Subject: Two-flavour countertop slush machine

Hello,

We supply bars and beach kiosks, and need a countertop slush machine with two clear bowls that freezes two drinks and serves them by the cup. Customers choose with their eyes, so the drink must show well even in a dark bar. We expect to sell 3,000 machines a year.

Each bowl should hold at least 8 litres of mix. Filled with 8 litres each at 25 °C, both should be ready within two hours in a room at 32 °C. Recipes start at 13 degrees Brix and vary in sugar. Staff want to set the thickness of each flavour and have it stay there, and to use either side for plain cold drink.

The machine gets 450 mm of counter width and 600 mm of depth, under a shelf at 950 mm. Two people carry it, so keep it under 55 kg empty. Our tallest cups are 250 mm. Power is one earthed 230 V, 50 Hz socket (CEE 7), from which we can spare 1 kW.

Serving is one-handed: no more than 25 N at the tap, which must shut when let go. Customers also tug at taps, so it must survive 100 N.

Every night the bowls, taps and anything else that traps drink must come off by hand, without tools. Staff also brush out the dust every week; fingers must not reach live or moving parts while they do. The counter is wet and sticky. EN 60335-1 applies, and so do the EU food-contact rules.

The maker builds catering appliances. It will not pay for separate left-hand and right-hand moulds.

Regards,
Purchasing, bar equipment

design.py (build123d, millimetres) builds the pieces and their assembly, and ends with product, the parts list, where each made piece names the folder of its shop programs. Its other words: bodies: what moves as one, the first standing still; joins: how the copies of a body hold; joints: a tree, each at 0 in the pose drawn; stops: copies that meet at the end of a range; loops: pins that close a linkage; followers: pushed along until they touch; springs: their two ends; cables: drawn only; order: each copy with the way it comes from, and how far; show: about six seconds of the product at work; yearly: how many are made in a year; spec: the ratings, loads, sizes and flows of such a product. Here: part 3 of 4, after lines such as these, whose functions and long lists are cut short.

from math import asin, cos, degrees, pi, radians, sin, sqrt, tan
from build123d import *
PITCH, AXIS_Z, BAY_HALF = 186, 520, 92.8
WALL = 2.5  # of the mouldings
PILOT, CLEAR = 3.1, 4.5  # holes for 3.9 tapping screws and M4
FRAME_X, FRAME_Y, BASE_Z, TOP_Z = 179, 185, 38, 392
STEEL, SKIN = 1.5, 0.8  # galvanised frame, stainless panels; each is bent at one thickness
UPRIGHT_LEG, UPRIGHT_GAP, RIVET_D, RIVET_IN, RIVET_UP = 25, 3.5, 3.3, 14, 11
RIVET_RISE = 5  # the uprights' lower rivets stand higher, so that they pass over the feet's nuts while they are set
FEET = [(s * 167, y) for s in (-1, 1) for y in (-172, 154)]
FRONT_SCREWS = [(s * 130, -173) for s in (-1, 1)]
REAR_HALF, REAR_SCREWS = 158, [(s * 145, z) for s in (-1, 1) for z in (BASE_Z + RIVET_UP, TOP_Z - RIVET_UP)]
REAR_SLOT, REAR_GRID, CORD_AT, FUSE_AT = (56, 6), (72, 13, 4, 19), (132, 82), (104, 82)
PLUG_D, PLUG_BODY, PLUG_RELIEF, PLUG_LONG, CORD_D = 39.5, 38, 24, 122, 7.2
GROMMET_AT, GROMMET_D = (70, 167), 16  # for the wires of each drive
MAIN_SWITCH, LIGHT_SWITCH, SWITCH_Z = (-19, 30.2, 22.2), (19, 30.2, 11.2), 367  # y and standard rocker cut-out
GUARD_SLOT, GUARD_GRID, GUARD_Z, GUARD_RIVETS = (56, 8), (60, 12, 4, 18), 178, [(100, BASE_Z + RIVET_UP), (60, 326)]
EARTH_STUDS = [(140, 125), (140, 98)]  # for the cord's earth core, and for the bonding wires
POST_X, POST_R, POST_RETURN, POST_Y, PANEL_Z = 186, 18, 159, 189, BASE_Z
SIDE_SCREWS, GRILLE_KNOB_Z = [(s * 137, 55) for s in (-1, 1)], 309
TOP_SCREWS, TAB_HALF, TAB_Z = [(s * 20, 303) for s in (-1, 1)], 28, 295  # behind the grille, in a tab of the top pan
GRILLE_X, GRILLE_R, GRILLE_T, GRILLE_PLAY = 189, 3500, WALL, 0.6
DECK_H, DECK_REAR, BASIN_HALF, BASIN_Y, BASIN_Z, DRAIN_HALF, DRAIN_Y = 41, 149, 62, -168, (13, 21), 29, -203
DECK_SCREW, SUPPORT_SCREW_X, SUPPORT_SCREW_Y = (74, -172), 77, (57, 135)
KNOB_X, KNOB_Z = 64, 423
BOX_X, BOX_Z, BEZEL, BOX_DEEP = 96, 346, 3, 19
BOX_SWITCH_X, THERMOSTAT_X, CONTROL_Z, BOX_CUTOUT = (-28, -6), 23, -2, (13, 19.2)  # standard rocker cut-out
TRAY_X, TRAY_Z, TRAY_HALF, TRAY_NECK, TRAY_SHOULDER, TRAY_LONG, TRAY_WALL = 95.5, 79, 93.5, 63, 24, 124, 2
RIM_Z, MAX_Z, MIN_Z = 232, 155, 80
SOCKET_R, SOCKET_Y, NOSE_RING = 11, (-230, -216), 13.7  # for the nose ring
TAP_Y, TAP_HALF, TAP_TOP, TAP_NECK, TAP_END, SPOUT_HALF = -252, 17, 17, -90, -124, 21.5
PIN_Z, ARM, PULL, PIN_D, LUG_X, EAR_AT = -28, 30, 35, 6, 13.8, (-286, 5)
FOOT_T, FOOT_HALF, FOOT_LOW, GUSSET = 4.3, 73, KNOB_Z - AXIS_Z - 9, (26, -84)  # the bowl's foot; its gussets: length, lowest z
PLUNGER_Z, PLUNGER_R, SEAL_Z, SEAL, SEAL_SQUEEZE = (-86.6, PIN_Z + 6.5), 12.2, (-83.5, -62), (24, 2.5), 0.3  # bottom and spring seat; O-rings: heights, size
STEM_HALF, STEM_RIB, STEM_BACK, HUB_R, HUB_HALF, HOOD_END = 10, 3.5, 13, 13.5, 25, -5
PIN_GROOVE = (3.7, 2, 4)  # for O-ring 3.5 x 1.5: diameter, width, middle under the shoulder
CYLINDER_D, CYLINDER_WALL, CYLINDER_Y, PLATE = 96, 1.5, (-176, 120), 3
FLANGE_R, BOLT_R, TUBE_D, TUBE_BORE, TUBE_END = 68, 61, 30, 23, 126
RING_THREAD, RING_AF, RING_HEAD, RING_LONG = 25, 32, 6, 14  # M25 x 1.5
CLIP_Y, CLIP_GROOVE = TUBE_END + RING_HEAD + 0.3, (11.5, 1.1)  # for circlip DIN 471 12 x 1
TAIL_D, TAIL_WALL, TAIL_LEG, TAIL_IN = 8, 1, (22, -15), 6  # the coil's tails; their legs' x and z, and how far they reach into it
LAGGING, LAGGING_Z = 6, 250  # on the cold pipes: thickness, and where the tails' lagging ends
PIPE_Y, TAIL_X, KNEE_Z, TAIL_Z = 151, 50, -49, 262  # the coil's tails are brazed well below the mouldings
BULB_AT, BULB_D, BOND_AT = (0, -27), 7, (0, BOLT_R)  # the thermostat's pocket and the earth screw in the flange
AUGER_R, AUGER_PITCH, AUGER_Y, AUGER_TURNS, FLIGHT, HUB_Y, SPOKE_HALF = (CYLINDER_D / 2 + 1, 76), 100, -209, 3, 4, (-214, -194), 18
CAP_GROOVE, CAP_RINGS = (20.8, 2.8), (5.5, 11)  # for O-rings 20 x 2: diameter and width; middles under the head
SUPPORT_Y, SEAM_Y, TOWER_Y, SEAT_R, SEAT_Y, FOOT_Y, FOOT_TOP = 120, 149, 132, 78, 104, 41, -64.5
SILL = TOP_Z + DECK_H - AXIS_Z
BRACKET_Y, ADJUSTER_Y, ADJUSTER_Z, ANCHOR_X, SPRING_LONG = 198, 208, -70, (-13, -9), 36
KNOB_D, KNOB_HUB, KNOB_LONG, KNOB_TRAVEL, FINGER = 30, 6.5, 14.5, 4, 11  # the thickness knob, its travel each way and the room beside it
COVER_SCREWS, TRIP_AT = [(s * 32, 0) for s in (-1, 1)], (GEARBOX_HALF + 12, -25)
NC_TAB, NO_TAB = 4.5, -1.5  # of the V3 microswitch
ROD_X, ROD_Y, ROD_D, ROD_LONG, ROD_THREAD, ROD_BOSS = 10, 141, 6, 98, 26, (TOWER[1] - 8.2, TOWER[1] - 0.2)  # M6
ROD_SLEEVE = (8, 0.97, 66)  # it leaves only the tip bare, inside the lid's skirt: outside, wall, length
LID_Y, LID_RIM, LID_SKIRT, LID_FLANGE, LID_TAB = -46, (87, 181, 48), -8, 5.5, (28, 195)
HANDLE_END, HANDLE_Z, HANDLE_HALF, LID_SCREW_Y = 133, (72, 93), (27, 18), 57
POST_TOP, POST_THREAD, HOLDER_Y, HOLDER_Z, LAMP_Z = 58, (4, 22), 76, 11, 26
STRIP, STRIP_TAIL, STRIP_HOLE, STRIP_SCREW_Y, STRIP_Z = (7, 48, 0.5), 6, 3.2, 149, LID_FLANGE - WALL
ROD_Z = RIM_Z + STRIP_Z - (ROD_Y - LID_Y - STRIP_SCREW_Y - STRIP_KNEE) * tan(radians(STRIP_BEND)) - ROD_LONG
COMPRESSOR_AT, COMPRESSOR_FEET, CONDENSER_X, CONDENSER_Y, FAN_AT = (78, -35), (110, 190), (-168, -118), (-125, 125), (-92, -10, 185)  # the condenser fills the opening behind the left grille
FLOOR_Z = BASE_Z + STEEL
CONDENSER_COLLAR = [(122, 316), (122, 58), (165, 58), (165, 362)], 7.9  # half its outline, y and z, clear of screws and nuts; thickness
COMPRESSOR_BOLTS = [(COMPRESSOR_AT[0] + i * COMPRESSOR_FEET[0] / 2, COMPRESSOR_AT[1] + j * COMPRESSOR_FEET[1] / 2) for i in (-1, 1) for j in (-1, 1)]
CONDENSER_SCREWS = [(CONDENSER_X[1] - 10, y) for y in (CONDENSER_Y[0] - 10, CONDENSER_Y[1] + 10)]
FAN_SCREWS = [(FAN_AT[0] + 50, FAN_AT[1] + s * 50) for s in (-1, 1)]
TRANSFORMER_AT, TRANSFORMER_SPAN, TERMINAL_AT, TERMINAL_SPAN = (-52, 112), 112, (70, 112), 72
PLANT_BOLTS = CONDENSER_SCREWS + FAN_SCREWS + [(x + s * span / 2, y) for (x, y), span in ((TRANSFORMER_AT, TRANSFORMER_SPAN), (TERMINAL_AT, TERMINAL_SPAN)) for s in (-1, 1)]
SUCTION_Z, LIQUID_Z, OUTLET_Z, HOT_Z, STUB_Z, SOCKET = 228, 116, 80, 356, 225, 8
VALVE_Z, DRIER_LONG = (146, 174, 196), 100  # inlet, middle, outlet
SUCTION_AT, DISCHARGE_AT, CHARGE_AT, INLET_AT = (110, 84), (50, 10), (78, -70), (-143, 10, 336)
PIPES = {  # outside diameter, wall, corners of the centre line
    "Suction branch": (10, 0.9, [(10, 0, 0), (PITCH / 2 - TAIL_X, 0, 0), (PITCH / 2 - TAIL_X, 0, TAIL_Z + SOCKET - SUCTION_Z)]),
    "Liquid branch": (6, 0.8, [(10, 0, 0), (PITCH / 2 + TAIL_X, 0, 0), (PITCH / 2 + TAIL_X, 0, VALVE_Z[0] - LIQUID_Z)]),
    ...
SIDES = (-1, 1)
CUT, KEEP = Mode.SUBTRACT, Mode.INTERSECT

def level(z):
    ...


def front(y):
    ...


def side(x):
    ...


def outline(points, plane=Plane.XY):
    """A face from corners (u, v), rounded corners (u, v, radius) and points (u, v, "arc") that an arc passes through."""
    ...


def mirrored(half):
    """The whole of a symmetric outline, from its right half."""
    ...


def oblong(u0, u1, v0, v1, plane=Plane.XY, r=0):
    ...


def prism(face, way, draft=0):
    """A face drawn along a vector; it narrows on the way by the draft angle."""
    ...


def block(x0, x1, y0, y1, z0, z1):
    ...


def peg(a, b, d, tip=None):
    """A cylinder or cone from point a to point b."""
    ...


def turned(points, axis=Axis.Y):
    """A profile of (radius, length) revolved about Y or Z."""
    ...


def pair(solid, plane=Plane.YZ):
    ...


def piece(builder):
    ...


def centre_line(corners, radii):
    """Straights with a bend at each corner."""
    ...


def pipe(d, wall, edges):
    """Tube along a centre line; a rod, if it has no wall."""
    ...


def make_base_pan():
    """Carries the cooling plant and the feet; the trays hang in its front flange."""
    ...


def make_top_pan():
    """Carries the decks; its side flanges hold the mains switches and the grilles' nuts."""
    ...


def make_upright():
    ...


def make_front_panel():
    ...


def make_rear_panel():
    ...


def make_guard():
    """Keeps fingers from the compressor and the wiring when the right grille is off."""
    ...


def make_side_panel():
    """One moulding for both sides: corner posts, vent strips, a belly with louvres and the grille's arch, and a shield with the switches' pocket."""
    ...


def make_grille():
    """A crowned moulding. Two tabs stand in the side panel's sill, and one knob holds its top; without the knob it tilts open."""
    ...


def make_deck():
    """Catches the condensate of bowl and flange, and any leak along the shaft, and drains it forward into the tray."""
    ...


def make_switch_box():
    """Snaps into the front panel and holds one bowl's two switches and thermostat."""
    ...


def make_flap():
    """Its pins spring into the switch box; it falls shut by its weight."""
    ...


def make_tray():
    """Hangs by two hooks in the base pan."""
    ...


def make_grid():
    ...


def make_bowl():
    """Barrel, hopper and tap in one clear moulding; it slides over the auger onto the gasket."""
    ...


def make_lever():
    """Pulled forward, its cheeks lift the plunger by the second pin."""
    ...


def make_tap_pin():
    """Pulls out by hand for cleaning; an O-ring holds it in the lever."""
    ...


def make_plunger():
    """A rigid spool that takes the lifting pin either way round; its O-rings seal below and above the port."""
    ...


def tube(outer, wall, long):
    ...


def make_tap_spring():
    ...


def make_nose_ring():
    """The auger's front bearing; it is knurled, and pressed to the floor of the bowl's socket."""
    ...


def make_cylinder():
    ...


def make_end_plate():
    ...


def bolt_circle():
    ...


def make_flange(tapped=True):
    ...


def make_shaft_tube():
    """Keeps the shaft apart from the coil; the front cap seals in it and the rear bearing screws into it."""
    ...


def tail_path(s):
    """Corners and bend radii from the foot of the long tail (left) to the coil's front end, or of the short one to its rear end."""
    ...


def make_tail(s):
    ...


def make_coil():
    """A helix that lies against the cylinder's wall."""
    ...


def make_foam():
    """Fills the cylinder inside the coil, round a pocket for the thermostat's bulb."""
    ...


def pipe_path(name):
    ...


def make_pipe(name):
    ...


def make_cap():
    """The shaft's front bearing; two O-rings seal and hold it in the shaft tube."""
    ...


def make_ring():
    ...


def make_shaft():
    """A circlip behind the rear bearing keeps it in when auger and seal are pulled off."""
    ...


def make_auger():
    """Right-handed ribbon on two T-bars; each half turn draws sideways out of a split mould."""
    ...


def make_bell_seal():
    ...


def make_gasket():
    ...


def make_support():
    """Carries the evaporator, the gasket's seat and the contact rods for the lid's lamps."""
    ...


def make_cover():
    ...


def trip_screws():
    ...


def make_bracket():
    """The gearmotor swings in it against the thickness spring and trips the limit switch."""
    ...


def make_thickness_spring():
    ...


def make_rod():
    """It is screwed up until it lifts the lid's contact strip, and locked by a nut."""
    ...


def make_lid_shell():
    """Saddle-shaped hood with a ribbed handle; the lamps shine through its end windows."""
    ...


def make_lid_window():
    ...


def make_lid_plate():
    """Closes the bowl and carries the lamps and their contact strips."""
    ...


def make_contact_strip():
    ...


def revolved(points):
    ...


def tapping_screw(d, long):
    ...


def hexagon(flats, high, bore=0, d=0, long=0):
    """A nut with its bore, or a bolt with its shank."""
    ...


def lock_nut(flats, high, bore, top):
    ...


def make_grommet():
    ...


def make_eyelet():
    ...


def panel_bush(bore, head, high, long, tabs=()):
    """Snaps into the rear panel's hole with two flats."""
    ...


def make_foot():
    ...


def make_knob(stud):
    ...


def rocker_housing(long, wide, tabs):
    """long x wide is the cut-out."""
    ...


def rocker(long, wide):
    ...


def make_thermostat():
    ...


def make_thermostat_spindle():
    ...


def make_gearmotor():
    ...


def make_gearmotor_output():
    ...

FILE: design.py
def make_microswitch():
    with BuildPart() as p:  # V3 size
        add([block(-13.9, 13.9, -7.95, 7.95, 0, 10.3), block(-9.25, -8.75, -16, -7, 2.75, 7.55)] + [block(13, 22, y - 0.25, y + 0.25, 2.75, 7.55) for y in (NC_TAB, NO_TAB)])
        add([block(-13, -10, 7, 9.2, z, z + 2.4) for z in (0, 7.9)])
        add([peg((s * 11.1, -s * 5.15, 0), (s * 11.1, -s * 5.15, 11), 3.1) for s in SIDES] + [peg((-11.5, 8.2, 1), (-11.5, 8.2, 9.3), 1.6)], mode=CUT)
    return piece(p)


def make_microswitch_lever():
    with BuildPart() as p:
        add(peg((-11.5, 8.2, 1.1), (-11.5, 8.2, 9.2), 1.4))
        add(Pos(-11.5, 8.2, 5.15) * Rot(0, 0, 6.5) * block(0, 26, 0.4, 0.85, -2.2, 2.2))
    return piece(p)


def socket(a, b, d):
    """A solder socket for a tube of d: its wall and its bore, from its floor a to its mouth b."""
    back = Vector(a) + (Vector(a) - Vector(b)).normalized() * 3
    return peg(back, b, d + 2.6), [peg(a, b, d + 0.1), peg(back, a, d - 2)]


def with_sockets(solids, sockets, ways=()):
    with BuildPart() as p:
        add(list(solids) + [wall for wall, _ in sockets])
        add([bore for _, bores in sockets for bore in bores] + list(ways), mode=CUT)
    return piece(p)


def make_compressor():
    x, y = COMPRESSOR_AT
    shell = prism(oblong(x - 76, x + 76, y - 100, y + 100, level(FLOOR_Z + 24), 70), (0, 0, 170))
    parts = [shell.fillet(45, shell.edges().group_by(Axis.Z)[-1]), prism(oblong(x - 79, x + 79, y - 103, y + 103, level(160), 73), (0, 0, 6)),
             block(x - 68, x + 68, y - 108, y + 108, FLOOR_Z + 16, FLOOR_Z + 19), block(x - 40, x + 40, y - 60, y + 60, FLOOR_Z + 18, FLOOR_Z + 25),
             *[peg((*q, 200), (*q, STUB_Z + 10), 8.6) for q in (DISCHARGE_AT, CHARGE_AT)], peg((*SUCTION_AT, 180), (*SUCTION_AT, STUB_Z - 10), 12.6), peg((SUCTION_AT[0], y + 80, 188), (*SUCTION_AT, 188), 10)]
    return with_sockets(parts + [peg((u, v, FLOOR_Z), (u, v, FLOOR_Z + 16), 26) for u, v in COMPRESSOR_BOLTS],
                        [*[socket((*q, STUB_Z + 20 - SOCKET), (*q, STUB_Z + 20), 6) for q in (DISCHARGE_AT, CHARGE_AT)], socket((*SUCTION_AT, STUB_Z - SOCKET), (*SUCTION_AT, STUB_Z), 10)],
                        [peg((u, v, FLOOR_Z), (u, v, FLOOR_Z + 19), 6.6) for u, v in COMPRESSOR_BOLTS])


def make_condenser():
    (x0, x1), (y0, y1), (u, v, top) = CONDENSER_X, CONDENSER_Y, INLET_AT
    fins = [block(x0, x1, y0 + 10 * i - 0.5, y0 + 10 * i + 0.5, FLOOR_Z + (0 if i in (0, 25) else 6), top - 16) for i in range(26)]
    tubes = [peg((u, y0, z), (u, y1, z), 9.5) for z in range(OUTLET_Z - 24, top - 16, 32)] + [peg((u, y1, 88), (u, PIPE_Y + 4, 88), 9.5), peg((u, PIPE_Y, OUTLET_Z), (x1 - 10, PIPE_Y, OUTLET_Z), 8.6)]
    feet = [block(x0, x1, y - 10.5, y + 10.5, FLOOR_Z, FLOOR_Z + 1.5) for _, y in CONDENSER_SCREWS]
    _, fan_y, fan_z = FAN_AT
    shroud = block(x1 - 0.5, x1 + 0.5, y0, y1, FLOOR_Z + 6, top - 16) + peg((x1, fan_y, fan_z), (FAN_AT[0], fan_y, fan_z), 228) - peg((x1 - 1, fan_y, fan_z), (FAN_AT[0], fan_y, fan_z), 226)
    return with_sockets(fins + tubes + feet + [shroud, peg((u, v, top - 24), (u, v, top - 10), 8.6)],
                        [socket((u, v, top - SOCKET), (u, v, top), 6), socket((x1 - SOCKET, PIPE_Y, OUTLET_Z), (x1, PIPE_Y, OUTLET_Z), 6)],
                        [peg((*q, FLOOR_Z), (*q, FLOOR_Z + 2), CLEAR) for q in CONDENSER_SCREWS])


def make_condenser_collar():
    """Foam between the condenser's face and the uprights; it keeps warm air from returning."""
    half, t = CONDENSER_COLLAR
    return prism(outline(mirrored(half), side(CONDENSER_X[0] - t)), (t, 0, 0))


def make_fan_motor():
    x, y, z = FAN_AT
    with BuildPart() as p:
        add([peg((x + 22, y, z), (x + 72, y, z), 84), block(x + 36, x + 38, y - 42, y + 42, FLOOR_Z, z), block(x + 36, x + 62, y - 58, y + 58, FLOOR_Z, FLOOR_Z + 1.5)])
        add([peg((x + 22, y, z), (x + 50, y, z), 7.1)] + [peg((*q, FLOOR_Z), (*q, FLOOR_Z + 2), CLEAR) for q in FAN_SCREWS], mode=CUT)
    return piece(p)


def make_fan():
    blade = prism(outline([(-9, 10), (9, 10), (40, 96, 22), (0, 108, "arc"), (-40, 96, 22)], side(-0.5)), (1, 0, 0))
    with BuildPart() as p:
        add([Rot(72 * i, 0, 0) * Rot(0, 0, -22) * blade for i in range(5)] + [peg((-7, 0, 0), (7, 0, 0), 36), peg((0, 0, 0), (50, 0, 0), 7)])  # draws air in through the condenser
    return piece(p)


def make_cross(d):
    ways = [Vector(-1, 0, 0), Vector(1, 0, 0), Vector(0, 0, -1), Vector(0, 0, 1)]
    return with_sockets([peg(w * -8, w * 8, d + 2.6) for w in ways[::2]], [socket(w * 10, w * (10 + SOCKET), d) for w in ways], [peg(w * -8, w * 8, d - 2) for w in ways[::2]])


def make_drier():
    body = [(0, 0), (3, 0), (3, 16), (9.5, 26), (9.5, DRIER_LONG - 14), (4.3, DRIER_LONG - 2), (0, DRIER_LONG - 2)]
    return with_sockets([turned(body, Axis.Z)], [socket((0, 0, DRIER_LONG), (0, 0, DRIER_LONG + SOCKET), 6)], [peg((0, 0, 0), (0, 0, DRIER_LONG), 4)])


def make_capillary(low, high, bore, end=0):
    """A coiled capillary tube between a 6 mm end and a larger end, or a socket for the coil's tail."""
    middle, r = (low + high) / 2, (end or TAIL_D + 2.6) / 2
    body = [(0, low), (3, low), (3, middle - 11), (18, middle - 11, 1), (18, middle + 11, 1), (r, middle + 11), (r, high), (0, high)]
    return with_sockets([turned(body, Axis.Z)], [] if end else [socket((0, 0, high), (0, 0, high + SOCKET), TAIL_D)], [peg((0, 0, low), (0, 0, high), bore)])


def make_access_valve():
    with BuildPart() as p:  # with its cap on
        add(turned([(0, 45), (2.2, 45), (2.2, 0), (3, 0), (3, 50), (5.5, 50), (5.5, 66), (7, 66), (7, 78, 1), (0, 78)], Axis.Z))
        add(Pos(0, 0, 52) * hexagon(12, 6, 4))
    return piece(p)

def make_tail_lagging(s):
    corners, radii = tail_path(s)
    path = [(*corners[0][:2], LAGGING_Z - AXIS_Z), *corners[1:3], (corners[2][0], SUPPORT_Y + PLATE + 0.5, corners[2][2])]
    return pipe(TAIL_D + 2 * LAGGING, LAGGING, centre_line(path, radii))

def make_branch_lagging():
    d, _, corners, radii = pipe_path("Suction branch")
    x, top = corners[1][0], LAGGING_Z - SUCTION_Z
    with BuildPart() as p:
        add(pipe(d + 2 * LAGGING, LAGGING, centre_line([(-x, 0, top), (-x, 0, 0), (x, 0, 0), (x, 0, top)], radii * 2)))
        add(peg((0, 0, -20), (0, 0, 20), d + 2.6), mode=CUT)
    return piece(p)


def make_line_lagging():
    d, _, corners, radii = pipe_path("Suction line")
    return pipe(d + 2 * LAGGING, LAGGING, centre_line([(0, PIPE_Y, SUCTION_Z + d / 2 + LAGGING), *corners[1:]], radii))


def make_circlip():
    inner = CLIP_GROOVE[0] / 2
    with BuildPart() as p:
        with BuildSketch():
            with Locations((0, 0.36)):
                Circle(inner + 1.44)
            add(oblong(-5.05, 5.05, -10, -0.6 * inner))
            Circle(inner + 3.3, mode=KEEP)
            Circle(inner, mode=CUT)
            add(oblong(-1.65, 1.65, -10, 0), mode=CUT)
            with Locations((-3.35, -6.5), (3.35, -6.5)):
                Circle(0.85, mode=CUT)
        extrude(amount=1)
    return piece(p)


def make_valve():
    low, middle, high = VALVE_Z
    return with_sockets([peg((0, 0, low + 2), (0, 0, high - 2), 8.6), block(-9, 9, -9, 12, middle - 12, middle + 12), peg((0, 0, middle), (0, 42, middle), 10)],
                        [socket((0, 0, low), (0, 0, low - SOCKET), 6), socket((0, 0, high), (0, 0, high + SOCKET), 6)], [peg((0, 0, low), (0, 0, high), 2)])


def make_valve_coil():
    with BuildPart() as p:
        add([block(-14, 14, 12, 42, -15, 15)] + [block(s * 7 - 3, s * 7 + 3, 26.6, 27.4, -24, -14) for s in SIDES])
        add(peg((0, 12, 0), (0, 42, 0), 10), mode=CUT)
    return piece(p)


def screwed_case(span, wide, high):
    """A potted case with a lug at each end."""
    with BuildPart() as p:
        add([block(7 - span / 2, span / 2 - 7, -wide / 2, wide / 2, 0, high), block(-span / 2 - 6, span / 2 + 6, -8, 8, 0, 2)])
        add([peg((s * span / 2, 0, 0), (s * span / 2, 0, 2), CLEAR) for s in SIDES], mode=CUT)
    return piece(p)


def make_lamp_holder():
    with BuildPart() as p:  # BA15s socket on a bracket; z = 0 on the plate's boss
        add([block(-8, 8, -6, 8, 0, 1), block(-8, 8, 7, 8, 0, LAMP_Z - HOLDER_Z), peg((0, 7, LAMP_Z - HOLDER_Z), (0, 29, LAMP_Z - HOLDER_Z), 18)])
        add([peg((0, 13, LAMP_Z - HOLDER_Z), (0, 29, LAMP_Z - HOLDER_Z), 15.2), peg((0, 0, 0), (0, 0, 1), 3.2)], mode=CUT)
    return piece(p)


def make_plug():
    body, relief, ribs = PLUG_BODY, PLUG_RELIEF, 5
    with BuildPart() as p:  # CEE 7/7, with the first length of its cord
        with BuildSketch():
            Circle(18.4)
            with Locations((-18.4, 0), (18.4, 0)):
                Rectangle(5, 5.4, mode=CUT)  # grooves for the socket's guide ribs
            with Locations((0, 25.2), (0, -25.2)):
                Rectangle(9, 20, mode=CUT)  # channels for its earth clips
        extrude(amount=17.5)
        add(peg((0, 10, 0), (0, 10, 16), 5.2), mode=CUT)  # takes a French socket's earth pin
        add(peg((0, 0, 17.5), (0, 0, 21.5), PLUG_D))
        with BuildSketch(level(21.5)):
            Circle(PLUG_D / 2)
        with BuildSketch(level(body)):
            RectangleRounded(22, 15, 6)
        loft()
        add([peg((0, 0, body), (0, 0, body + relief), CORD_D + 2), peg((0, 0, body), (0, 0, PLUG_LONG), CORD_D)])
        for i in range(ribs):
            with Locations((0, 0, body + (i + 0.5) * relief / ribs)):
                Cylinder(CORD_D / 2 + 3 - 0.3 * i, 0.6 * relief / ribs)
    return piece(p)


def make_plug_contacts():
    with BuildPart() as p:  # two pins and two earth strips
        add(pair(peg((9.5, 0, 0), (9.5, 0, -19), 4.8)))
        fillet(p.edges().group_by(Axis.Z)[0], 0.35 * 4.8)
        add(pair(block(-2.5, 2.5, 15.2, 16, 1, 17.5), Plane.XZ))
    return p.part


# ---------------------------------------------------------------- places

UP, DOWN, FORE, AFT, LEFT, RIGHT = (0, 0, 1), (0, 0, -1), (0, -1, 0), (0, 1, 0), (-1, 0, 0), (1, 0, 0)
BAYS = [Pos(s * PITCH / 2, 0, AXIS_Z) for s in SIDES]
LIDS = [bay * Pos(0, LID_Y, RIM_Z) for bay in BAYS]
DECKS = [Pos(s * PITCH / 2, 0, TOP_Z) for s in SIDES]
BOXES = [Pos(s * BOX_X, -FRAME_Y - SKIN, BOX_Z) for s in SIDES]
TRAYS = [Pos(s * TRAY_X, -FRAME_Y, TRAY_Z) for s in SIDES]
TURNS = [Rot(0, 0, 180), Rot(0, 0, 0)]  # left and right, or front and rear
CORNERS = [(-1, -1), (1, -1), (1, 1), (-1, 1)]


def at(point, way=UP, x=None):
    return Location(Plane(point, x_dir=x, z_dir=way))


def each(places, *within):
    return [place * w for place in places for w in within or [Pos()]]


def rivets(z):
    return [q for i, j in CORNERS for q in (at((i * (FRAME_X - RIVET_IN), j * FRAME_Y, z), (0, j, 0)), at((i * FRAME_X, j * (FRAME_Y - RIVET_IN), z), (i, 0, 0)))]


GUARD_FIXINGS = [at((FRAME_X + STEEL, s * y, z), RIGHT) for y, z in GUARD_RIVETS for s in SIDES]
ROCKERS = {  # cut-out, tabs, places, what it is sold as
    "Main switch": (MAIN_SWITCH[1:], [(x, y) for x in (-5, 5) for y in (-5.5, 5.5)], [at((FRAME_X, MAIN_SWITCH[0], SWITCH_Z), RIGHT, AFT)], "lit rocker switch, cut-out 30.2 x 22.2, 2-pole, 16 A, 230 V"),
    "Light switch": (LIGHT_SWITCH[1:], [(-5, 0), (5, 0)], [at((FRAME_X, LIGHT_SWITCH[0], SWITCH_Z), RIGHT, AFT)], "rocker switch, cut-out 30.2 x 11.2, 1-pole, 16 A, 250 V"),
    "Auger switch": (BOX_CUTOUT[::-1], [(-5, 0), (5, 0)], each(BOXES, at((BOX_SWITCH_X[0], BOX_DEEP - 2, CONTROL_Z), FORE, UP)), "rocker switch, cut-out 19.2 x 13, 1-pole, 6 A, 250 V"),
    "Mode switch": (BOX_CUTOUT[::-1], [(-7, 0), (0, 0), (7, 0)], each(BOXES, at((BOX_SWITCH_X[1], BOX_DEEP - 2, CONTROL_Z), FORE, UP)), "rocker switch I-0-II, cut-out 19.2 x 13, 6 A, 250 V"),
}
THERMOSTATS = each(BOXES, at((THERMOSTAT_X, BOX_DEEP, CONTROL_Z), FORE, RIGHT))
TRIPS = each(BAYS, at((TRIP_AT[0], BRACKET_Y - 10.3, TRIP_AT[1]), AFT, DOWN))
VALVES = [Pos(s * (PITCH / 2 + TAIL_X), PIPE_Y, 0) * Rot(0, 0, 90 * s) for s in SIDES]
HOLDERS = each(LIDS, *[turn * Pos(0, HOLDER_Y, HOLDER_Z) for turn in TURNS])
PINS = each(BAYS, *[at((HUB_HALF, y, PIN_Z), RIGHT) for y in (TAP_Y - ARM, TAP_Y)])
RODS = each(BAYS, *[Pos(s * ROD_X, ROD_Y, 0) for s in SIDES])
EYELETS = [at((*q, FLOOR_Z + 3.2), UP, way) for q, way in zip(EARTH_STUDS, (AFT, LEFT))]
BONDS = each(BAYS, at((BOND_AT[0], SUPPORT_Y + PLATE, BOND_AT[1]), AFT, RIGHT))
CORD_BUSH, FUSE = (at((x, FRAME_Y + SKIN, z), AFT, RIGHT) for x, z in (CORD_AT, FUSE_AT))
PLUG_AT = at((-130, 270, PLUG_D / 2), RIGHT, AFT)


def switch_parts(name):
    size, tabs, places, _ = ROCKERS[name]
    return each(places, rocker_housing(*size, tabs)), each(places, rocker(*size))


if __name__ == "__main__":
    short, medium, m4_lock_nut = tapping_screw(3.9, 9.5), tapping_screw(3.9, 16), lock_nut(7, 3.2, 4, 5)
    upright, long = make_upright(), tapping_screw(3.9, 50)
    main, light, auger_switch, mode = (switch_parts(name) for name in ROCKERS)
    assembly = Compound(children=[
        Pos(0, 0, BASE_Z) * make_base_pan(),  # Base pan-1
        Pos(0, 0, TOP_Z) * make_top_pan(),  # Top pan-1
        *[Pos(i * (FRAME_X - STEEL), j * (FRAME_Y - STEEL), (BASE_Z + RIVET_RISE + TOP_Z) / 2) * Rot(0, 0, 90 * n) * upright for n, (i, j) in enumerate(CORNERS)],  # Upright
        *each(rivets(BASE_Z + RIVET_UP + RIVET_RISE) + rivets(TOP_Z - RIVET_UP) + GUARD_FIXINGS, revolved([(0, 1.3), (2, 1, "arc"), (3.35, 0.3), (3.35, 0), (1.6, 0), (1.6, -3), (2.3, -3), (2.3, -6), (0, -6)])),  # Rivet
        *each([Pos(*q) for q in FEET], make_foot()),  # Foot
        *each([Pos(*q, FLOOR_Z) for q in FEET], lock_nut(13, 6.8, 8, 9.2)),  # Foot nut
        make_front_panel(),  # Front panel-1
        *each([Pos(*q, TOP_Z + SKIN) for q in FRONT_SCREWS], short),  # Front screw
        front(FRAME_Y + SKIN).location * make_rear_panel(),  # Rear panel-1
        *each([at((x, FRAME_Y + SKIN, z), AFT) for x, z in REAR_SCREWS], short),  # Rear screw
        side(FRAME_X).location * make_guard(),  # Guard-1
        *each(TURNS, make_side_panel()),  # Side panel
        *each(each(TURNS, *[at((FRAME_X + WALL, *q), RIGHT) for q in SIDE_SCREWS + TOP_SCREWS]), short),  # Side screw
        *each(TURNS, make_grille()),  # Grille
        *each(TURNS, at((GRILLE_X, 0, GRILLE_KNOB_Z), RIGHT) * make_knob(16)),  # Grille knob
        *each(TURNS, at((FRAME_X - STEEL, 0, GRILLE_KNOB_Z), LEFT) * revolved([(2.5, -0.9), (3.2, -0.9), (3.2, 0), (4.35, 0), (4.35, 2), (2.5, 2)])),  # Clinch nut
        *each(each(DECKS, *[Pos(s * GROMMET_AT[0], GROMMET_AT[1], 0) for s in SIDES]), make_grommet()),  # Grommet
        *each(BOXES, make_switch_box()),  # Switch box
        *each(BOXES, make_flap()),  # Flap
        *each(TRAYS, make_tray()),  # Drip tray
        *each(TRAYS, Pos(0, 0, -WALL) * make_grid()),  # Grid
        *each(DECKS, make_deck()),  # Deck
        *each(each(DECKS, *[Pos(s * DECK_SCREW[0], DECK_SCREW[1], WALL) for s in SIDES]), short),  # Deck screw
        *each(each(DECKS, *[Pos(s * DECK_SCREW[0], DECK_SCREW[1], DECK_H) for s in SIDES]), revolved([(0, 3.5), (7.5, 3.5, 1), (7.5, 0), (5, 0), (5, -2), (5.8, -2), (5, -4.5), (5.8, -4.5), (4.8, -7), (0, -7)])),  # Screw cap
        *each(each(DECKS, *[at((s * KNOB_X, -POST_Y - 0.25, KNOB_Z - TOP_Z), FORE) for s in SIDES]), revolved([(2.5, 0), (3, 0), (3, -8), (2.5, -8)])),  # Insert
        *each(BAYS, make_support()),  # Support
        *each(each(BAYS, *[Pos(s * SUPPORT_SCREW_X, SUPPORT_SCREW_Y[0], SILL + 3) for s in SIDES]), long),  # Support screw
        *each(each(DECKS, *[at((s * SUPPORT_SCREW_X, SUPPORT_SCREW_Y[1], -STEEL), DOWN) for s in SIDES]), tapping_screw(3.9, 60)),  # Tie screw
        *each(BAYS, at((0, CYLINDER_Y[0] + PLATE, 0), AFT) * make_cylinder()),  # Cylinder
        *each(BAYS, at((0, CYLINDER_Y[0], 0), AFT) * make_end_plate()),  # End plate
        *each(BAYS, at((0, CYLINDER_Y[0], 0), AFT) * make_shaft_tube()),  # Shaft tube
        *each(BAYS, front(SUPPORT_Y + PLATE).location * make_flange()),  # Flange
        *each(BAYS, make_coil()),  # Coil
        *each(BAYS, make_tail(-1)),  # Long tail
        *each(BAYS, make_tail(1)),  # Short tail
        *each(BAYS, make_foam()),  # Foam
        *each(BAYS, make_tail_lagging(-1)),  # Left lagging
        *each(BAYS, make_tail_lagging(1)),  # Right lagging
        *each(each(BAYS, *[at((x, SUPPORT_Y + PLATE, z), AFT) for x, z in bolt_circle() if abs(z) > 1]), medium),  # Flange screw
        *each(BAYS, at((0, CYLINDER_Y[0], 0), FORE) * make_cap()),  # Front cap
        *each(each(BAYS, *[at((0, CYLINDER_Y[0] + z, 0), FORE) for z in CAP_RINGS]), Solid.make_torus(11, 1)),  # Cap O-ring
        *each(BAYS, at((0, TUBE_END, 0), AFT) * make_ring()),  # Threaded ring
        *each(BAYS, make_shaft()),  # Shaft
        *each(BAYS, at((0, CLIP_Y + 0.05, 0), AFT) * make_circlip()),  # Circlip
        *each(BAYS, at((0, HUB_Y[1], 0), AFT) * make_bell_seal()),  # Bell seal
        *each(BAYS, make_auger()),  # Auger
        *each(BAYS, make_gasket()),  # Gasket
        *each(BAYS, make_gearmotor()),  # Gearmotor
        *each(BAYS, make_gearmotor_output()),  # Gearmotor output
        *each(BAYS, make_bracket()),  # Bracket
        *each(each(BAYS, *[at((s * BOLT_R, SUPPORT_Y + PLATE + WALL, 0), AFT) for s in SIDES]), medium),  # Bracket screw
        *each(BAYS, at((ANCHOR_X[0], ADJUSTER_Y, ADJUSTER_Z), LEFT, UP) * hexagon(8, 3.5, d=5, long=80)),  # Adjusting screw
        *each(each(BAYS, *[at((ANCHOR_X[1] + 2.5 * i, ADJUSTER_Y, ADJUSTER_Z), RIGHT, AFT) for i in (0, 1)]), hexagon(8, 2.5, 5)),  # Stop nut
        *each(BAYS, at((0, ADJUSTER_Y, ADJUSTER_Z), RIGHT) * make_thickness_spring()),  # Thickness spring
        *each(BAYS, at((SPRING_LONG, ADJUSTER_Y, ADJUSTER_Z), RIGHT) * revolved([(2.5, 0), (5, 0), (5, KNOB_HUB), (KNOB_D / 2, KNOB_HUB), (KNOB_D / 2, KNOB_LONG), (2.5, KNOB_LONG)])),  # Thickness knob
        *each(BAYS, at((SPRING_LONG + KNOB_LONG + KNOB_TRAVEL, ADJUSTER_Y, ADJUSTER_Z), RIGHT, AFT) * lock_nut(8, 4.7, 5, 6.2)),  # End nut
        *each(TRIPS, make_microswitch()),  # Microswitch
        *each(TRIPS, make_microswitch_lever()),  # Microswitch lever
        *each(each(BAYS, *[at((x, BRACKET_Y - 10.3, z), FORE) for x, z in trip_screws()]), tapping_screw(2.9, 19)),  # Microswitch screw
        *each(BAYS, make_cover()),  # Drive cover
        *each(each(BAYS, *[at((x, ADJUSTER_Y + 4 + WALL, z), AFT) for x, z in COVER_SCREWS]), medium),  # Cover screw
        *each(RODS, Pos(0, 0, ROD_Z) * make_rod()),  # Contact rod
        *each(RODS, Pos(0, 0, ROD_Z + ROD_THREAD) * tube(*ROD_SLEEVE)),  # Rod sleeve
        *each(RODS, Pos(0, 0, ROD_BOSS[1]) * revolved([(3, 0), (3.5, 0), (3.5, -8), (3, -8)])),  # Rod insert
        *each(RODS, Pos(0, 0, ROD_BOSS[0] - 3) * hexagon(10, 3, 6)),  # Rod nut
        *each(BAYS, make_bowl()),  # Bowl
        *each(BAYS, at((0, SOCKET_Y[1] - NOSE_RING, 0), AFT) * make_nose_ring()),  # Nose ring
        *each(each(BAYS, *[at((s * KNOB_X, -POST_Y - FOOT_T + 0.2, KNOB_Z - AXIS_Z), FORE, RIGHT) for s in SIDES]), make_knob(12)),  # Bowl knob
        *each(BAYS, Pos(0, TAP_Y - ARM, PIN_Z) * make_lever()),  # Lever
        *each(PINS, make_tap_pin()),  # Tap pin
        *each(PINS, Pos(0, 0, -PIN_GROOVE[2]) * Solid.make_torus(2.5, 0.75)),  # Pin O-ring
        *each(BAYS, Pos(0, TAP_Y, 0) * make_plunger()),  # Plunger
        *each(BAYS, Pos(0, TAP_Y, PLUNGER_Z[1]) * make_tap_spring()),  # Tap spring
        *each(each(BAYS, *[Pos(0, TAP_Y, z) for z in SEAL_Z]), Solid.make_torus(sum(SEAL) / 2, SEAL[1] / 2)),  # Plunger O-ring
        *each(LIDS, make_lid_shell()),  # Lid shell
        *each(each(LIDS, *TURNS), make_lid_window()),  # Lid window
        *each(LIDS, make_lid_plate()),  # Lid plate

        *each(each(LIDS, *[Pos(0, s * LID_SCREW_Y, POST_TOP + WALL) for s in SIDES]), long),  # Lid screw
        *each(HOLDERS, make_lamp_holder()),  # Lamp holder
        *each(HOLDERS, Pos(0, 0, 1) * tapping_screw(2.9, 9.5)),  # Holder screw
        *each(HOLDERS, at((0, 13, LAMP_Z - HOLDER_Z), AFT) * revolved([(0, 0), (7.6, 0), (7.6, 18), (9.3, 27, "arc"), (6, 35), (3.2, 36.7, "arc"), (0, 37.3)])),  # Lamp

        *each(each(LIDS, *[Pos(s * ROD_X, STRIP_SCREW_Y, STRIP_Z) for s in SIDES]), make_contact_strip()),  # Contact strip
        *each(each(LIDS, *[Pos(s * ROD_X, STRIP_SCREW_Y, STRIP_Z + STRIP[2]) for s in SIDES]), tapping_screw(2.9, 6.5)),  # Strip screw
        make_compressor(),  # Compressor-1
        Pos(*COMPRESSOR_AT) * block(-25, 25, -128, -100, 90, 145),  # Start relay-1
        *each([at((*q, BASE_Z), DOWN) for q in COMPRESSOR_BOLTS], hexagon(10, 4, d=6, long=30)),  # Compressor bolt
        *each([Pos(*q, FLOOR_Z + 19) for q in COMPRESSOR_BOLTS], lock_nut(10, 5.2, 6, 7)),  # Compressor nut
        make_condenser(),  # Condenser-1
        make_condenser_collar(),  # Condenser collar-1
        make_fan_motor(),  # Fan motor-1
        Pos(FAN_AT) * make_fan(),  # Fan-1
        Pos(*TRANSFORMER_AT, FLOOR_Z) * screwed_case(TRANSFORMER_SPAN, 36, 28),  # Transformer-1
        Pos(*TERMINAL_AT, FLOOR_Z) * screwed_case(TERMINAL_SPAN, 28, 20),  # Terminal block-1
        *each([at((*q, BASE_Z), DOWN) for q in PLANT_BOLTS], hexagon(7, 2.8, d=4, long=10)),  # Plant bolt
        *each([Pos(*q, FLOOR_Z + (1.5 if i < 4 else 2)) for i, q in enumerate(PLANT_BOLTS)], m4_lock_nut),  # Plant nut
        *each([at((*q, BASE_Z), DOWN) for q in EARTH_STUDS], hexagon(7, 2.8, d=4, long=12)),  # Earth stud
        *each([Pos(*q, FLOOR_Z) for q in EARTH_STUDS], hexagon(7, 3.2, 4)),  # Earth nut
        *each(EYELETS + BONDS, make_eyelet()),  # Earth eyelet
        *each(BONDS, Pos(0, 0, 0.75) * tube(9, 2.35, 0.5)),  # Bond washer
        *each(BONDS, Pos(0, 0, 1.25) * hexagon(7, 2.8, d=4, long=8)),  # Bond screw
        *each(EYELETS, Pos(0, 0, 0.75) * m4_lock_nut),  # Earth lock nut
        make_pipe("Hot gas line"),  # Hot gas line-1
        make_pipe("Liquid line"),  # Liquid line-1
        make_pipe("Suction line"),  # Suction line-1
        make_line_lagging(),  # Line lagging-1
        Pos(0, PIPE_Y, SUCTION_Z) * make_branch_lagging(),  # Branch lagging-1
        Pos(*CHARGE_AT, STUB_Z + 20 - SOCKET) * make_access_valve(),  # Access valve-1
        at((CONDENSER_X[1] - SOCKET, PIPE_Y, OUTLET_Z), RIGHT) * make_drier(),  # Drier-1
        Pos(0, PIPE_Y, LIQUID_Z) * make_cross(6),  # Liquid cross-1
        Pos(0, PIPE_Y, SUCTION_Z) * make_cross(10),  # Suction cross-1
        Pos(0, PIPE_Y, 0) * make_capillary(LIQUID_Z + 10, SUCTION_Z - 10, 0.7, 10),  # Bypass capillary-1
        *each(VALVES, make_capillary(VALVE_Z[2], TAIL_Z, 1.1)),  # Capillary
        *each(each([Pos(0, PIPE_Y, LIQUID_Z)], *TURNS), make_pipe("Liquid branch")),  # Liquid branch
        *each(each([Pos(0, PIPE_Y, SUCTION_Z)], *TURNS), make_pipe("Suction branch")),  # Suction branch
        *each(VALVES, make_valve()),  # Solenoid valve
        *each(VALVES, Pos(0, 0, VALVE_Z[1]) * make_valve_coil()),  # Valve coil
        *main[0],  # Main switch
        *main[1],  # Main switch rocker
        *light[0],  # Light switch
        *light[1],  # Light switch rocker
        *auger_switch[0],  # Auger switch
        *auger_switch[1],  # Auger switch rocker
        *mode[0],  # Mode switch
        *mode[1],  # Mode switch rocker
        *each(THERMOSTATS, make_thermostat()),  # Thermostat
        *each(THERMOSTATS, make_thermostat_spindle()),  # Thermostat spindle
        *each(THERMOSTATS, Pos(0, 0, 2) * hexagon(16, 5, 10)),  # Thermostat nut
        CORD_BUSH * panel_bush(CORD_D, 15.7, 6.6, 9.9),  # Cord bush-1
        FUSE * panel_bush(0, 15, 8, 28, (-3.5, 3.5)),  # Fuse holder-1
        PLUG_AT * make_plug(),  # Plug-1
        PLUG_AT * make_plug_contacts(),  # Plug contacts-1
    ])


# ---------------------------------------------------------------- the product

def made(name, material, finish, **more):
    return {name: {"folder": name.lower().replace(" ", "_"), "material": material, "finish": finish, **more}}


def bought(name, what, material=None, finish=None, grams=None, **more):
    return {name: {"bought": what, **({"material": material, "finish": finish, "grams": grams} if material else {}), **more}}


def thread(male, d, pitch, z0, z1):
    return [{"male": male, "d": d, "pitch": pitch, "from": [0, 0, z0], "to": [0, 0, z1]}]


def names(name, count, group=1):
    """The copies of a piece; with a group, those of that bay or side."""
    return [f"{name}-{(group - 1) * count + i + 1}" for i in range(count)]


def spot(place, *point):
    return list((place * Pos(*point)).position)


def put(copies, way=None, travel=30, **more):
    return {"put": [copies] if isinstance(copies, str) else copies, **({"from": way, "travel": travel} if way else {}), **more}


def group(name, way, travel, *steps):
    return [{"group": name, "steps": list(steps)}, put("@" + name, way, travel)]


def wire(colour, *points, body="frame", d=2.2):
    ways = [Vector(points[min(i + 1, len(points) - 1)]) - Vector(points[max(i - 1, 0)]) for i in range(len(points))]
    return {"d": d, "finish": colour, "through": [[body, list(p), list(w.normalized())] for p, w in zip(points, ways)]}


def tab(name, n, copy=0):
    """The end of a switch's tab, and a point just behind it."""
    return [spot(ROCKERS[name][2][copy], *ROCKERS[name][1][n], z) for z in (-21, -36)]


GREY, DARK, WHITE, BLACK = "#dfe1e4 plastic", "#8a9099 plastic", "white plastic", "black plastic"
GALVANISED, STAINLESS, STEEL_LOOK = "galvanised steel DX51D", "stainless steel 304", "stainless steel"
GEARMOTOR = "flat gearmotor 230 V 60 W, 32 rpm, 8 N m, thermally protected, with rear pivot and torque fork"
TRIP = "snap-action limit switch, V3 size with lever, 5 A 250 V"
PLUG = "European mains plug CEE 7/7, 10 A, 2 m cord 3 x 1 mm2"
COMPRESSOR = "hermetic compressor R404A 230 V 620 W, with rubber feet, start relay and overload protector"
VALVE = "refrigerant solenoid valve body, closed at rest, seat 2, solder ends 6"
TAPE = "self-adhesive vapour-tight foam tape for cold pipes, wound 6 thick"
THERMOSTAT = "capillary thermostat 0-12 C, 6 A 250 V, bush M10 x 0.75"
FAN = "condenser fan motor 230 V 35 W, with bracket and 220 mm blade"
pieces = {
    **made("Base pan", GALVANISED, "zinc steel"), **made("Top pan", GALVANISED, "zinc steel"), **made("Upright", GALVANISED, "zinc steel"),
    **made("Front panel", STAINLESS, STEEL_LOOK), **made("Rear panel", STAINLESS, STEEL_LOOK), **made("Guard", GALVANISED, "zinc steel"),
    **made("Side panel", "ABS V0", DARK), **made("Grille", "ABS V0", DARK),
    **made("Deck", "ABS V0", GREY), **made("Support", "ABS V0", GREY), **made("Drive cover", "ABS V0", GREY),
    **made("Switch box", "ABS V0", DARK), **made("Flap", "PC", "clear", flexible=True), **made("Drip tray", "ABS", DARK), **made("Grid", "ABS", GREY),
    **made("Cylinder", STAINLESS, STEEL_LOOK), **made("End plate", STAINLESS, STEEL_LOOK), **made("Flange", STAINLESS, STEEL_LOOK),
    **made("Shaft tube", STAINLESS, STEEL_LOOK, threads=thread(False, RING_THREAD, 1.5, TUBE_END - CYLINDER_Y[0], TUBE_END - CYLINDER_Y[0] - RING_LONG - 4)),
    **made("Threaded ring", "brass C360", "brass", threads=thread(True, RING_THREAD, 1.5, -3, -RING_LONG)),
    **made("Front cap", "acetal (POM)", WHITE), **made("Shaft", STAINLESS, STEEL_LOOK), **made("Auger", "acetal (POM)", WHITE),
    **made("Bell seal", "silicone", WHITE), **made("Gasket", "silicone", WHITE), **made("Plunger", "acetal (POM)", WHITE),
    **made("Bracket", "PA6-GF30 V0", BLACK), **made("Thickness spring", STAINLESS, STEEL_LOOK), **made("Tap spring", STAINLESS, STEEL_LOOK),
    **made("Contact rod", "brass C360", "nickel", threads=thread(True, ROD_D, 1, 0, ROD_THREAD)), **made("Contact strip", "phosphor bronze", "nickel", flexible=True),
    **made("Bowl", "copolyester", "clear"), **made("Nose ring", STAINLESS, STEEL_LOOK), **made("Lever", "PA6-GF30", DARK), **made("Tap pin", STAINLESS, STEEL_LOOK),
    **made("Lid shell", "ABS", GREY), **made("Lid window", "PC", "clear"), **made("Lid plate", "copolyester", "clear"),
    **{k: v for name in ("Coil", "Long tail", "Short tail", *PIPES) for k, v in made(name, "copper", "copper").items()},
    **{name: {"bought": "TAPPING " + size} for size, group_ in (
        ("3.9x9.5", ("Front screw", "Rear screw", "Side screw", "Deck screw")), ("3.9x16", ("Flange screw", "Bracket screw", "Cover screw")),
        ("3.9x50", ("Support screw", "Lid screw")), ("3.9x60", ("Tie screw",)), ("2.9x19", ("Microswitch screw",)), ("2.9x9.5", ("Holder screw",)), ("2.9x6.5", ("Strip screw",))) for name in group_},
    **bought("Foot nut", "ISO7040 M8"), **bought("Clinch nut", "CLINCH M5"), **bought("Insert", "INSERT M5x8"), **bought("Thermostat nut", "ISO4035 M10x0.75"),
    **bought("Adjusting screw", "ISO4017 M5x80"), **bought("Stop nut", "ISO4035 M5"), **bought("End nut", "ISO7040 M5"),
    **bought("Compressor bolt", "ISO4017 M6x30"), **bought("Compressor nut", "ISO7040 M6"), **bought("Plant bolt", "ISO4017 M4x10"), **bought("Plant nut", "ISO10511 M4"),
    **bought("Earth stud", "ISO4017 M4x12"), **bought("Earth nut", "ISO4032 M4"), **bought("Earth lock nut", "ISO10511 M4"), **bought("Bond screw", "ISO4017 M4x8"), **bought("Bond washer", "DIN137 M4"),
    **bought("Rod insert", "INSERT M6x8"), **bought("Rod nut", "ISO4035 M6"),
    **bought("Rod sleeve", "adhesive-lined heat-shrink sleeve 9 to 3, cut to 66", "pvc", GREY, 1.9),
    **bought("Cap O-ring", "ORING 20x2"), **bought("Pin O-ring", "ORING 3.5x1.5"),  # in a food grade of nitrile rubber, greased
    **bought("Plunger O-ring", "O-ring 24 x 2.5, food-grade silicone, 50 Shore A", "silicone", WHITE, 0.5),
    **bought("Circlip", "shaft circlip DIN 471 12 x 1, groove 11.5 x 1.1", "stainless spring steel 301", STEEL_LOOK, 0.5),
    **bought("Thickness knob", "knurled thumb nut 30 with a through brass insert M5", "PA6", BLACK, 9, threads=thread(False, 5, 0.8, 0, KNOB_LONG)),
    **bought("Earth eyelet", "uninsulated crimp eyelet M4, 1.5 mm2", "copper", "tin", 0.6), **bought("Grommet", "nylon snap-in cable grommet, hole 16, bore 13", "pa66", BLACK, 0.8),
    **bought("Rivet", "blind rivet 3.2 x 8, steel, dome head", "mild steel", "zinc steel", 0.7, set=True),
    **bought("Foot", "ribbed appliance foot 36 x 38, stud M8 x 12, rubber pad, 100 kg", "PA6", BLACK, 35, threads=thread(True, 8, 1.25, BASE_Z, BASE_Z + 12)),
    **bought("Grille knob", "four-lobe knob 23, stud M5 x 16", "PA6", BLACK, 7, threads=thread(True, 5, 0.8, 0, -16)),
    **bought("Bowl knob", "four-lobe knob 23, stud M5 x 12", "PA6", BLACK, 6, threads=thread(True, 5, 0.8, 0, -12)),
    **bought("Screw cap", "ribbed cap for an 11 mm hole", "TPE", GREY, 0.8),
    **bought("Gearmotor", GEARMOTOR, "aluminium", "aluminium", 1400), **bought("Gearmotor output", GEARMOTOR, "steel", "steel", 60),
    **bought("Microswitch", TRIP, "pbt", BLACK, 6), **bought("Microswitch lever", TRIP, STAINLESS, STEEL_LOOK, 0.6),
    **bought("Lamp holder", "lamp holder BA15s on a bracket, 12 V", "brass", "nickel", 8), **bought("Lamp", "lamp bulb R10W BA15s, 12 V 10 W", "glass", "clear", 7),
    **bought("Compressor", COMPRESSOR, "mild steel S235", "black paint", 16400), **bought("Start relay", COMPRESSOR, "PBT", BLACK, 100),
    **bought("Condenser", "finned condenser 250 x 280 x 50, copper tube, with fan shroud", "aluminium", "aluminium", 3200),
    **bought("Condenser collar", "self-adhesive flame-retardant foam sheet 8 thick, cut to shape", "foam", "black rubber", 24),
    **bought("Fan motor", FAN, "zinc steel", "zinc steel", 1400), **bought("Fan", FAN, "aluminium", "aluminium", 130),
    **bought("Transformer", "electronic safety transformer 230 V to 12 V, 60 W, double insulated, short-circuit proof", "PBT", WHITE, 300),
    **bought("Terminal block", "distribution terminal block 250 V 16 A, poles L, N and PE with 8 push-in ways each, with lighting fuse 0.5 A", "PA6", WHITE, 60),
    **bought("Drier", "copper filter drier 19, 6 mm ends", "copper", "copper", 45),
    **bought("Liquid cross", "copper solder cross 6", "copper", "copper", 10), **bought("Suction cross", "copper solder cross 10", "copper", "copper", 18),
    **bought("Capillary", "coiled copper capillary tube 1.1 x 2500, solder ends 6 and 8", "copper", "copper", 75),
    **bought("Bypass capillary", "coiled copper capillary tube 0.7 x 3000, solder ends 6 and 10", "copper", "copper", 80),  # feeds and cools the compressor while both valves are shut
    **bought("Access valve", "refrigerant access valve 1/4 SAE with cap, copper tail 6", "brass", "brass", 22),  # the circuit is tested, evacuated and charged here
    **bought("Foam", "two-part polyurethane resin for rigid insulating foam, poured", "polyurethane resin", "#e6dcae plastic", 45),
    **{k: v for name, grams in (("Left", 6), ("Right", 6), ("Branch", 3), ("Line", 11)) for k, v in bought(name + " lagging", TAPE, "foam", "black rubber", grams).items()},
    **bought("Solenoid valve", VALVE, "brass", "brass", 110), **bought("Valve coil", "push-on solenoid coil 230 V 9 W, stem 10", "PBT", BLACK, 110),
    **{name + part: {"bought": row[3], "material": "pa66", "finish": BLACK, "grams": grams} for name, row in ROCKERS.items() for part, grams in (("", 6), (" rocker", 2))},
    **bought("Thermostat", THERMOSTAT, "zinc steel", "zinc steel", 86, threads=thread(True, 10, 0.75, 0, 8)), **bought("Thermostat spindle", THERMOSTAT, "brass", "brass", 4),
    **bought("Cord bush", "strain relief bushing, hole 12.7, round cord 7.2", "pa6", BLACK, 2),
    **bought("Fuse holder", "snap-in panel fuse holder 5 x 20 with cap and fuse T 10 A, 250 V", "PBT", BLACK, 6),
    **bought("Plug", PLUG, "pvc", BLACK, 189), **bought("Plug contacts", PLUG, "brass", "nickel", 7),
}

bodies = {"frame": ["Base pan-1"], "fan": ["Fan-1"]}
joints = [{"name": "fan", "type": "hinge", "on": "frame", "moves": "fan", "at": FAN_AT, "axis": RIGHT}]
CIRCUIT = ["Access valve", "Compressor", "Hot gas line", "Condenser", "Drier", "Liquid line", "Liquid cross", "Bypass capillary", "Suction cross", "Suction line", "Compressor"]
joins = [*[[a + "-1", b + "-1", "solder"] for a, b in zip(CIRCUIT, CIRCUIT[1:])], ["Condenser collar-1", "Condenser-1", "glue"], ["Line lagging-1", "Suction line-1", "glue"], ["Branch lagging-1", "Suction branch-1", "glue"],
         ["Cord bush-1", "Rear panel-1", "snap"], ["Fuse holder-1", "Rear panel-1", "snap"], ["Main switch-1", "Top pan-1", "snap"], ["Light switch-1", "Top pan-1", "snap"]]
stops, loops, springs, followers = [], [], [], []
loosest, tightest = (s * KNOB_TRAVEL / 0.8 * 360 for s in SIDES)
for name, row in ROCKERS.items():
    for n, place in enumerate(row[2], 1):
        body = f"{name.lower()} {n}"
        bodies[body] = [f"{name} rocker-{n}"]
        joints.append({"name": body, "type": "hinge", "on": "frame", "moves": body, "at": spot(place, 0, 0, 1), "axis": list(Plane(place).y_dir), "range": [0, 16],  # the mode switch is off at 8
                       "holds_by": [f"{name} rocker-{n}", f"{name}-{n}"]})

BROWN, BLUE, EARTH, RED = "brown pvc", "blue pvc", "green pvc", "red pvc"
live, neutral, earthed = ([[(TERMINAL_AT[0] + dx + 2.5 * i, TERMINAL_AT[1] + dy, FLOOR_Z + z) for z in (20, 45)] for i in SIDES for dy in (-9, -3, 3, 9)] for dx in (-22, -9, 4))  # one wire a way
fuse_in, fuse_out = ([(TERMINAL_AT[0] + dx, TERMINAL_AT[1], FLOOR_Z + z) for z in (20, 45)] for dx in (15, 24))
primary, secondary = ([[(TRANSFORMER_AT[0] + end * (TRANSFORMER_SPAN / 2 - 14), TRANSFORMER_AT[1] + s * 8, FLOOR_Z + z) for z in (28, 55)] for s in SIDES] for end in (1, -1))
cord_end, riser = spot(CORD_BUSH, 0, 0, -15), (160, 100, 300)
earth, bond = ([spot(eyelet, x, 0, z) for x, z in ((11, 1.65), (28, 6))] for eyelet in EYELETS)
mains_in, mains_out = ([spot(FUSE, x, 0, z) for z in (-36, -50)] for x in (3.5, -3.5))
cables = [wire("black pvc", spot(PLUG_AT, 0, 0, PLUG_LONG), spot(PLUG_AT, 0, 0, PLUG_LONG + 30), (CORD_AT[0] - 30, 250, 45), (CORD_AT[0], FRAME_Y + 20, CORD_AT[1]), cord_end, d=CORD_D),
          wire(EARTH, cord_end, (150, 150, 90), *earth[::-1]), wire(EARTH, *bond, (112, 98, 85), *earthed.pop()[::-1]),
          wire(EARTH, *earthed.pop(), (COMPRESSOR_AT[0], 85, 80), (COMPRESSOR_AT[0], COMPRESSOR_AT[1] + 104, FLOOR_Z + 19)),
          wire(BROWN, cord_end, (122, 140, 82), *mains_in[::-1]), wire(BROWN, *mains_out, (150, 125, 130), riser, *tab("Main switch", 0)[::-1]),
          wire(BLUE, cord_end, (145, 130, 130), riser, *tab("Main switch", 1)[::-1]),
          wire(BROWN, *tab("Main switch", 2), riser, *live.pop()[::-1]), wire(BLUE, *tab("Main switch", 3), riser, *neutral.pop()[::-1]),
          wire(BROWN, *live.pop(), riser, *tab("Light switch", 0)[::-1]), wire(BROWN, *tab("Light switch", 1), riser, *fuse_in[::-1]),
          wire(BROWN, *fuse_out, *primary[0][::-1]), wire(BLUE, *neutral.pop(), *primary[1][::-1])]
for s, colour, pole in zip(SIDES, (BROWN, BLUE), (live, neutral)):
    x, y = COMPRESSOR_AT
    cables += [wire(colour, *pole.pop(), (0, 100, 80 + 4 * s), (-10, y, 80 + 4 * s), (0, y - 105, 100 + 4 * s), (x - 45, y - 115, 120 + 8 * s), (x - 25, y - 115, 120 + 8 * s)),
               wire(colour, *pole.pop(), (-10, 95, 110), (FAN_AT[0] + 60 + 4 * s, FAN_AT[1] + 62, FAN_AT[2]), (FAN_AT[0] + 60 + 4 * s, FAN_AT[1] + 42, FAN_AT[2]))]

RIVET_WAYS = (((1, 3), FORE), ((5, 7), AFT), ((2, 8), LEFT), ((4, 6), RIGHT))
order = [put("Base pan-1"), put(names("Foot", 4), DOWN), put(names("Foot nut", 4), UP),
         put(names("Earth stud", 2), DOWN), *[put(names(name, 2), UP) for name in ("Earth nut", "Earth eyelet", "Earth lock nut")],
         put(["Transformer-1", "Terminal block-1"], UP, 100), put("Condenser-1", UP, 100), put(["Fan motor-1", "Fan-1"], path=[(25, 0, 0), (0, 0, 300)]),
         put(names("Plant bolt", 8), DOWN), put(names("Plant nut", 8), UP),
         put(["Compressor-1", "Start relay-1"], UP, 100), put(names("Compressor bolt", 4), DOWN, 40), put(names("Compressor nut", 4), UP, 14),
         put(["Hot gas line-1", "Access valve-1"], UP, 30), put("Drier-1", RIGHT, 12), put("Liquid line-1", RIGHT, 12),
         *group("liquid manifold", UP, 14, put("Liquid cross-1"), put("Liquid branch-1", LEFT), put("Liquid branch-2", RIGHT)),
         put(names("Solenoid valve", 2), UP), put(names("Capillary", 2) + ["Bypass capillary-1"], UP),
         *group("suction manifold", UP, 30, put("Suction cross-1"), put("Suction branch-1", LEFT), put("Suction branch-2", RIGHT)), put("Suction line-1", UP),
         put(names("Upright", 4), UP, 100), *[put([f"Rivet-{n}" for n in rivet], way, 12) for rivet, way in RIVET_WAYS],
         *group("top", UP, 120, put("Top pan-1"), put("Clinch nut-1", RIGHT, 10), put("Clinch nut-2", LEFT, 10),
                put(["Main switch-1", "Main switch rocker-1"], RIGHT), put(["Light switch-1", "Light switch rocker-1"], RIGHT)),
         *[put([f"Rivet-{n + 8}" for n in rivet], way, 12) for rivet, way in RIVET_WAYS]]
controls, bays, drives, bowls = [put("Front panel-1")], [], [], []
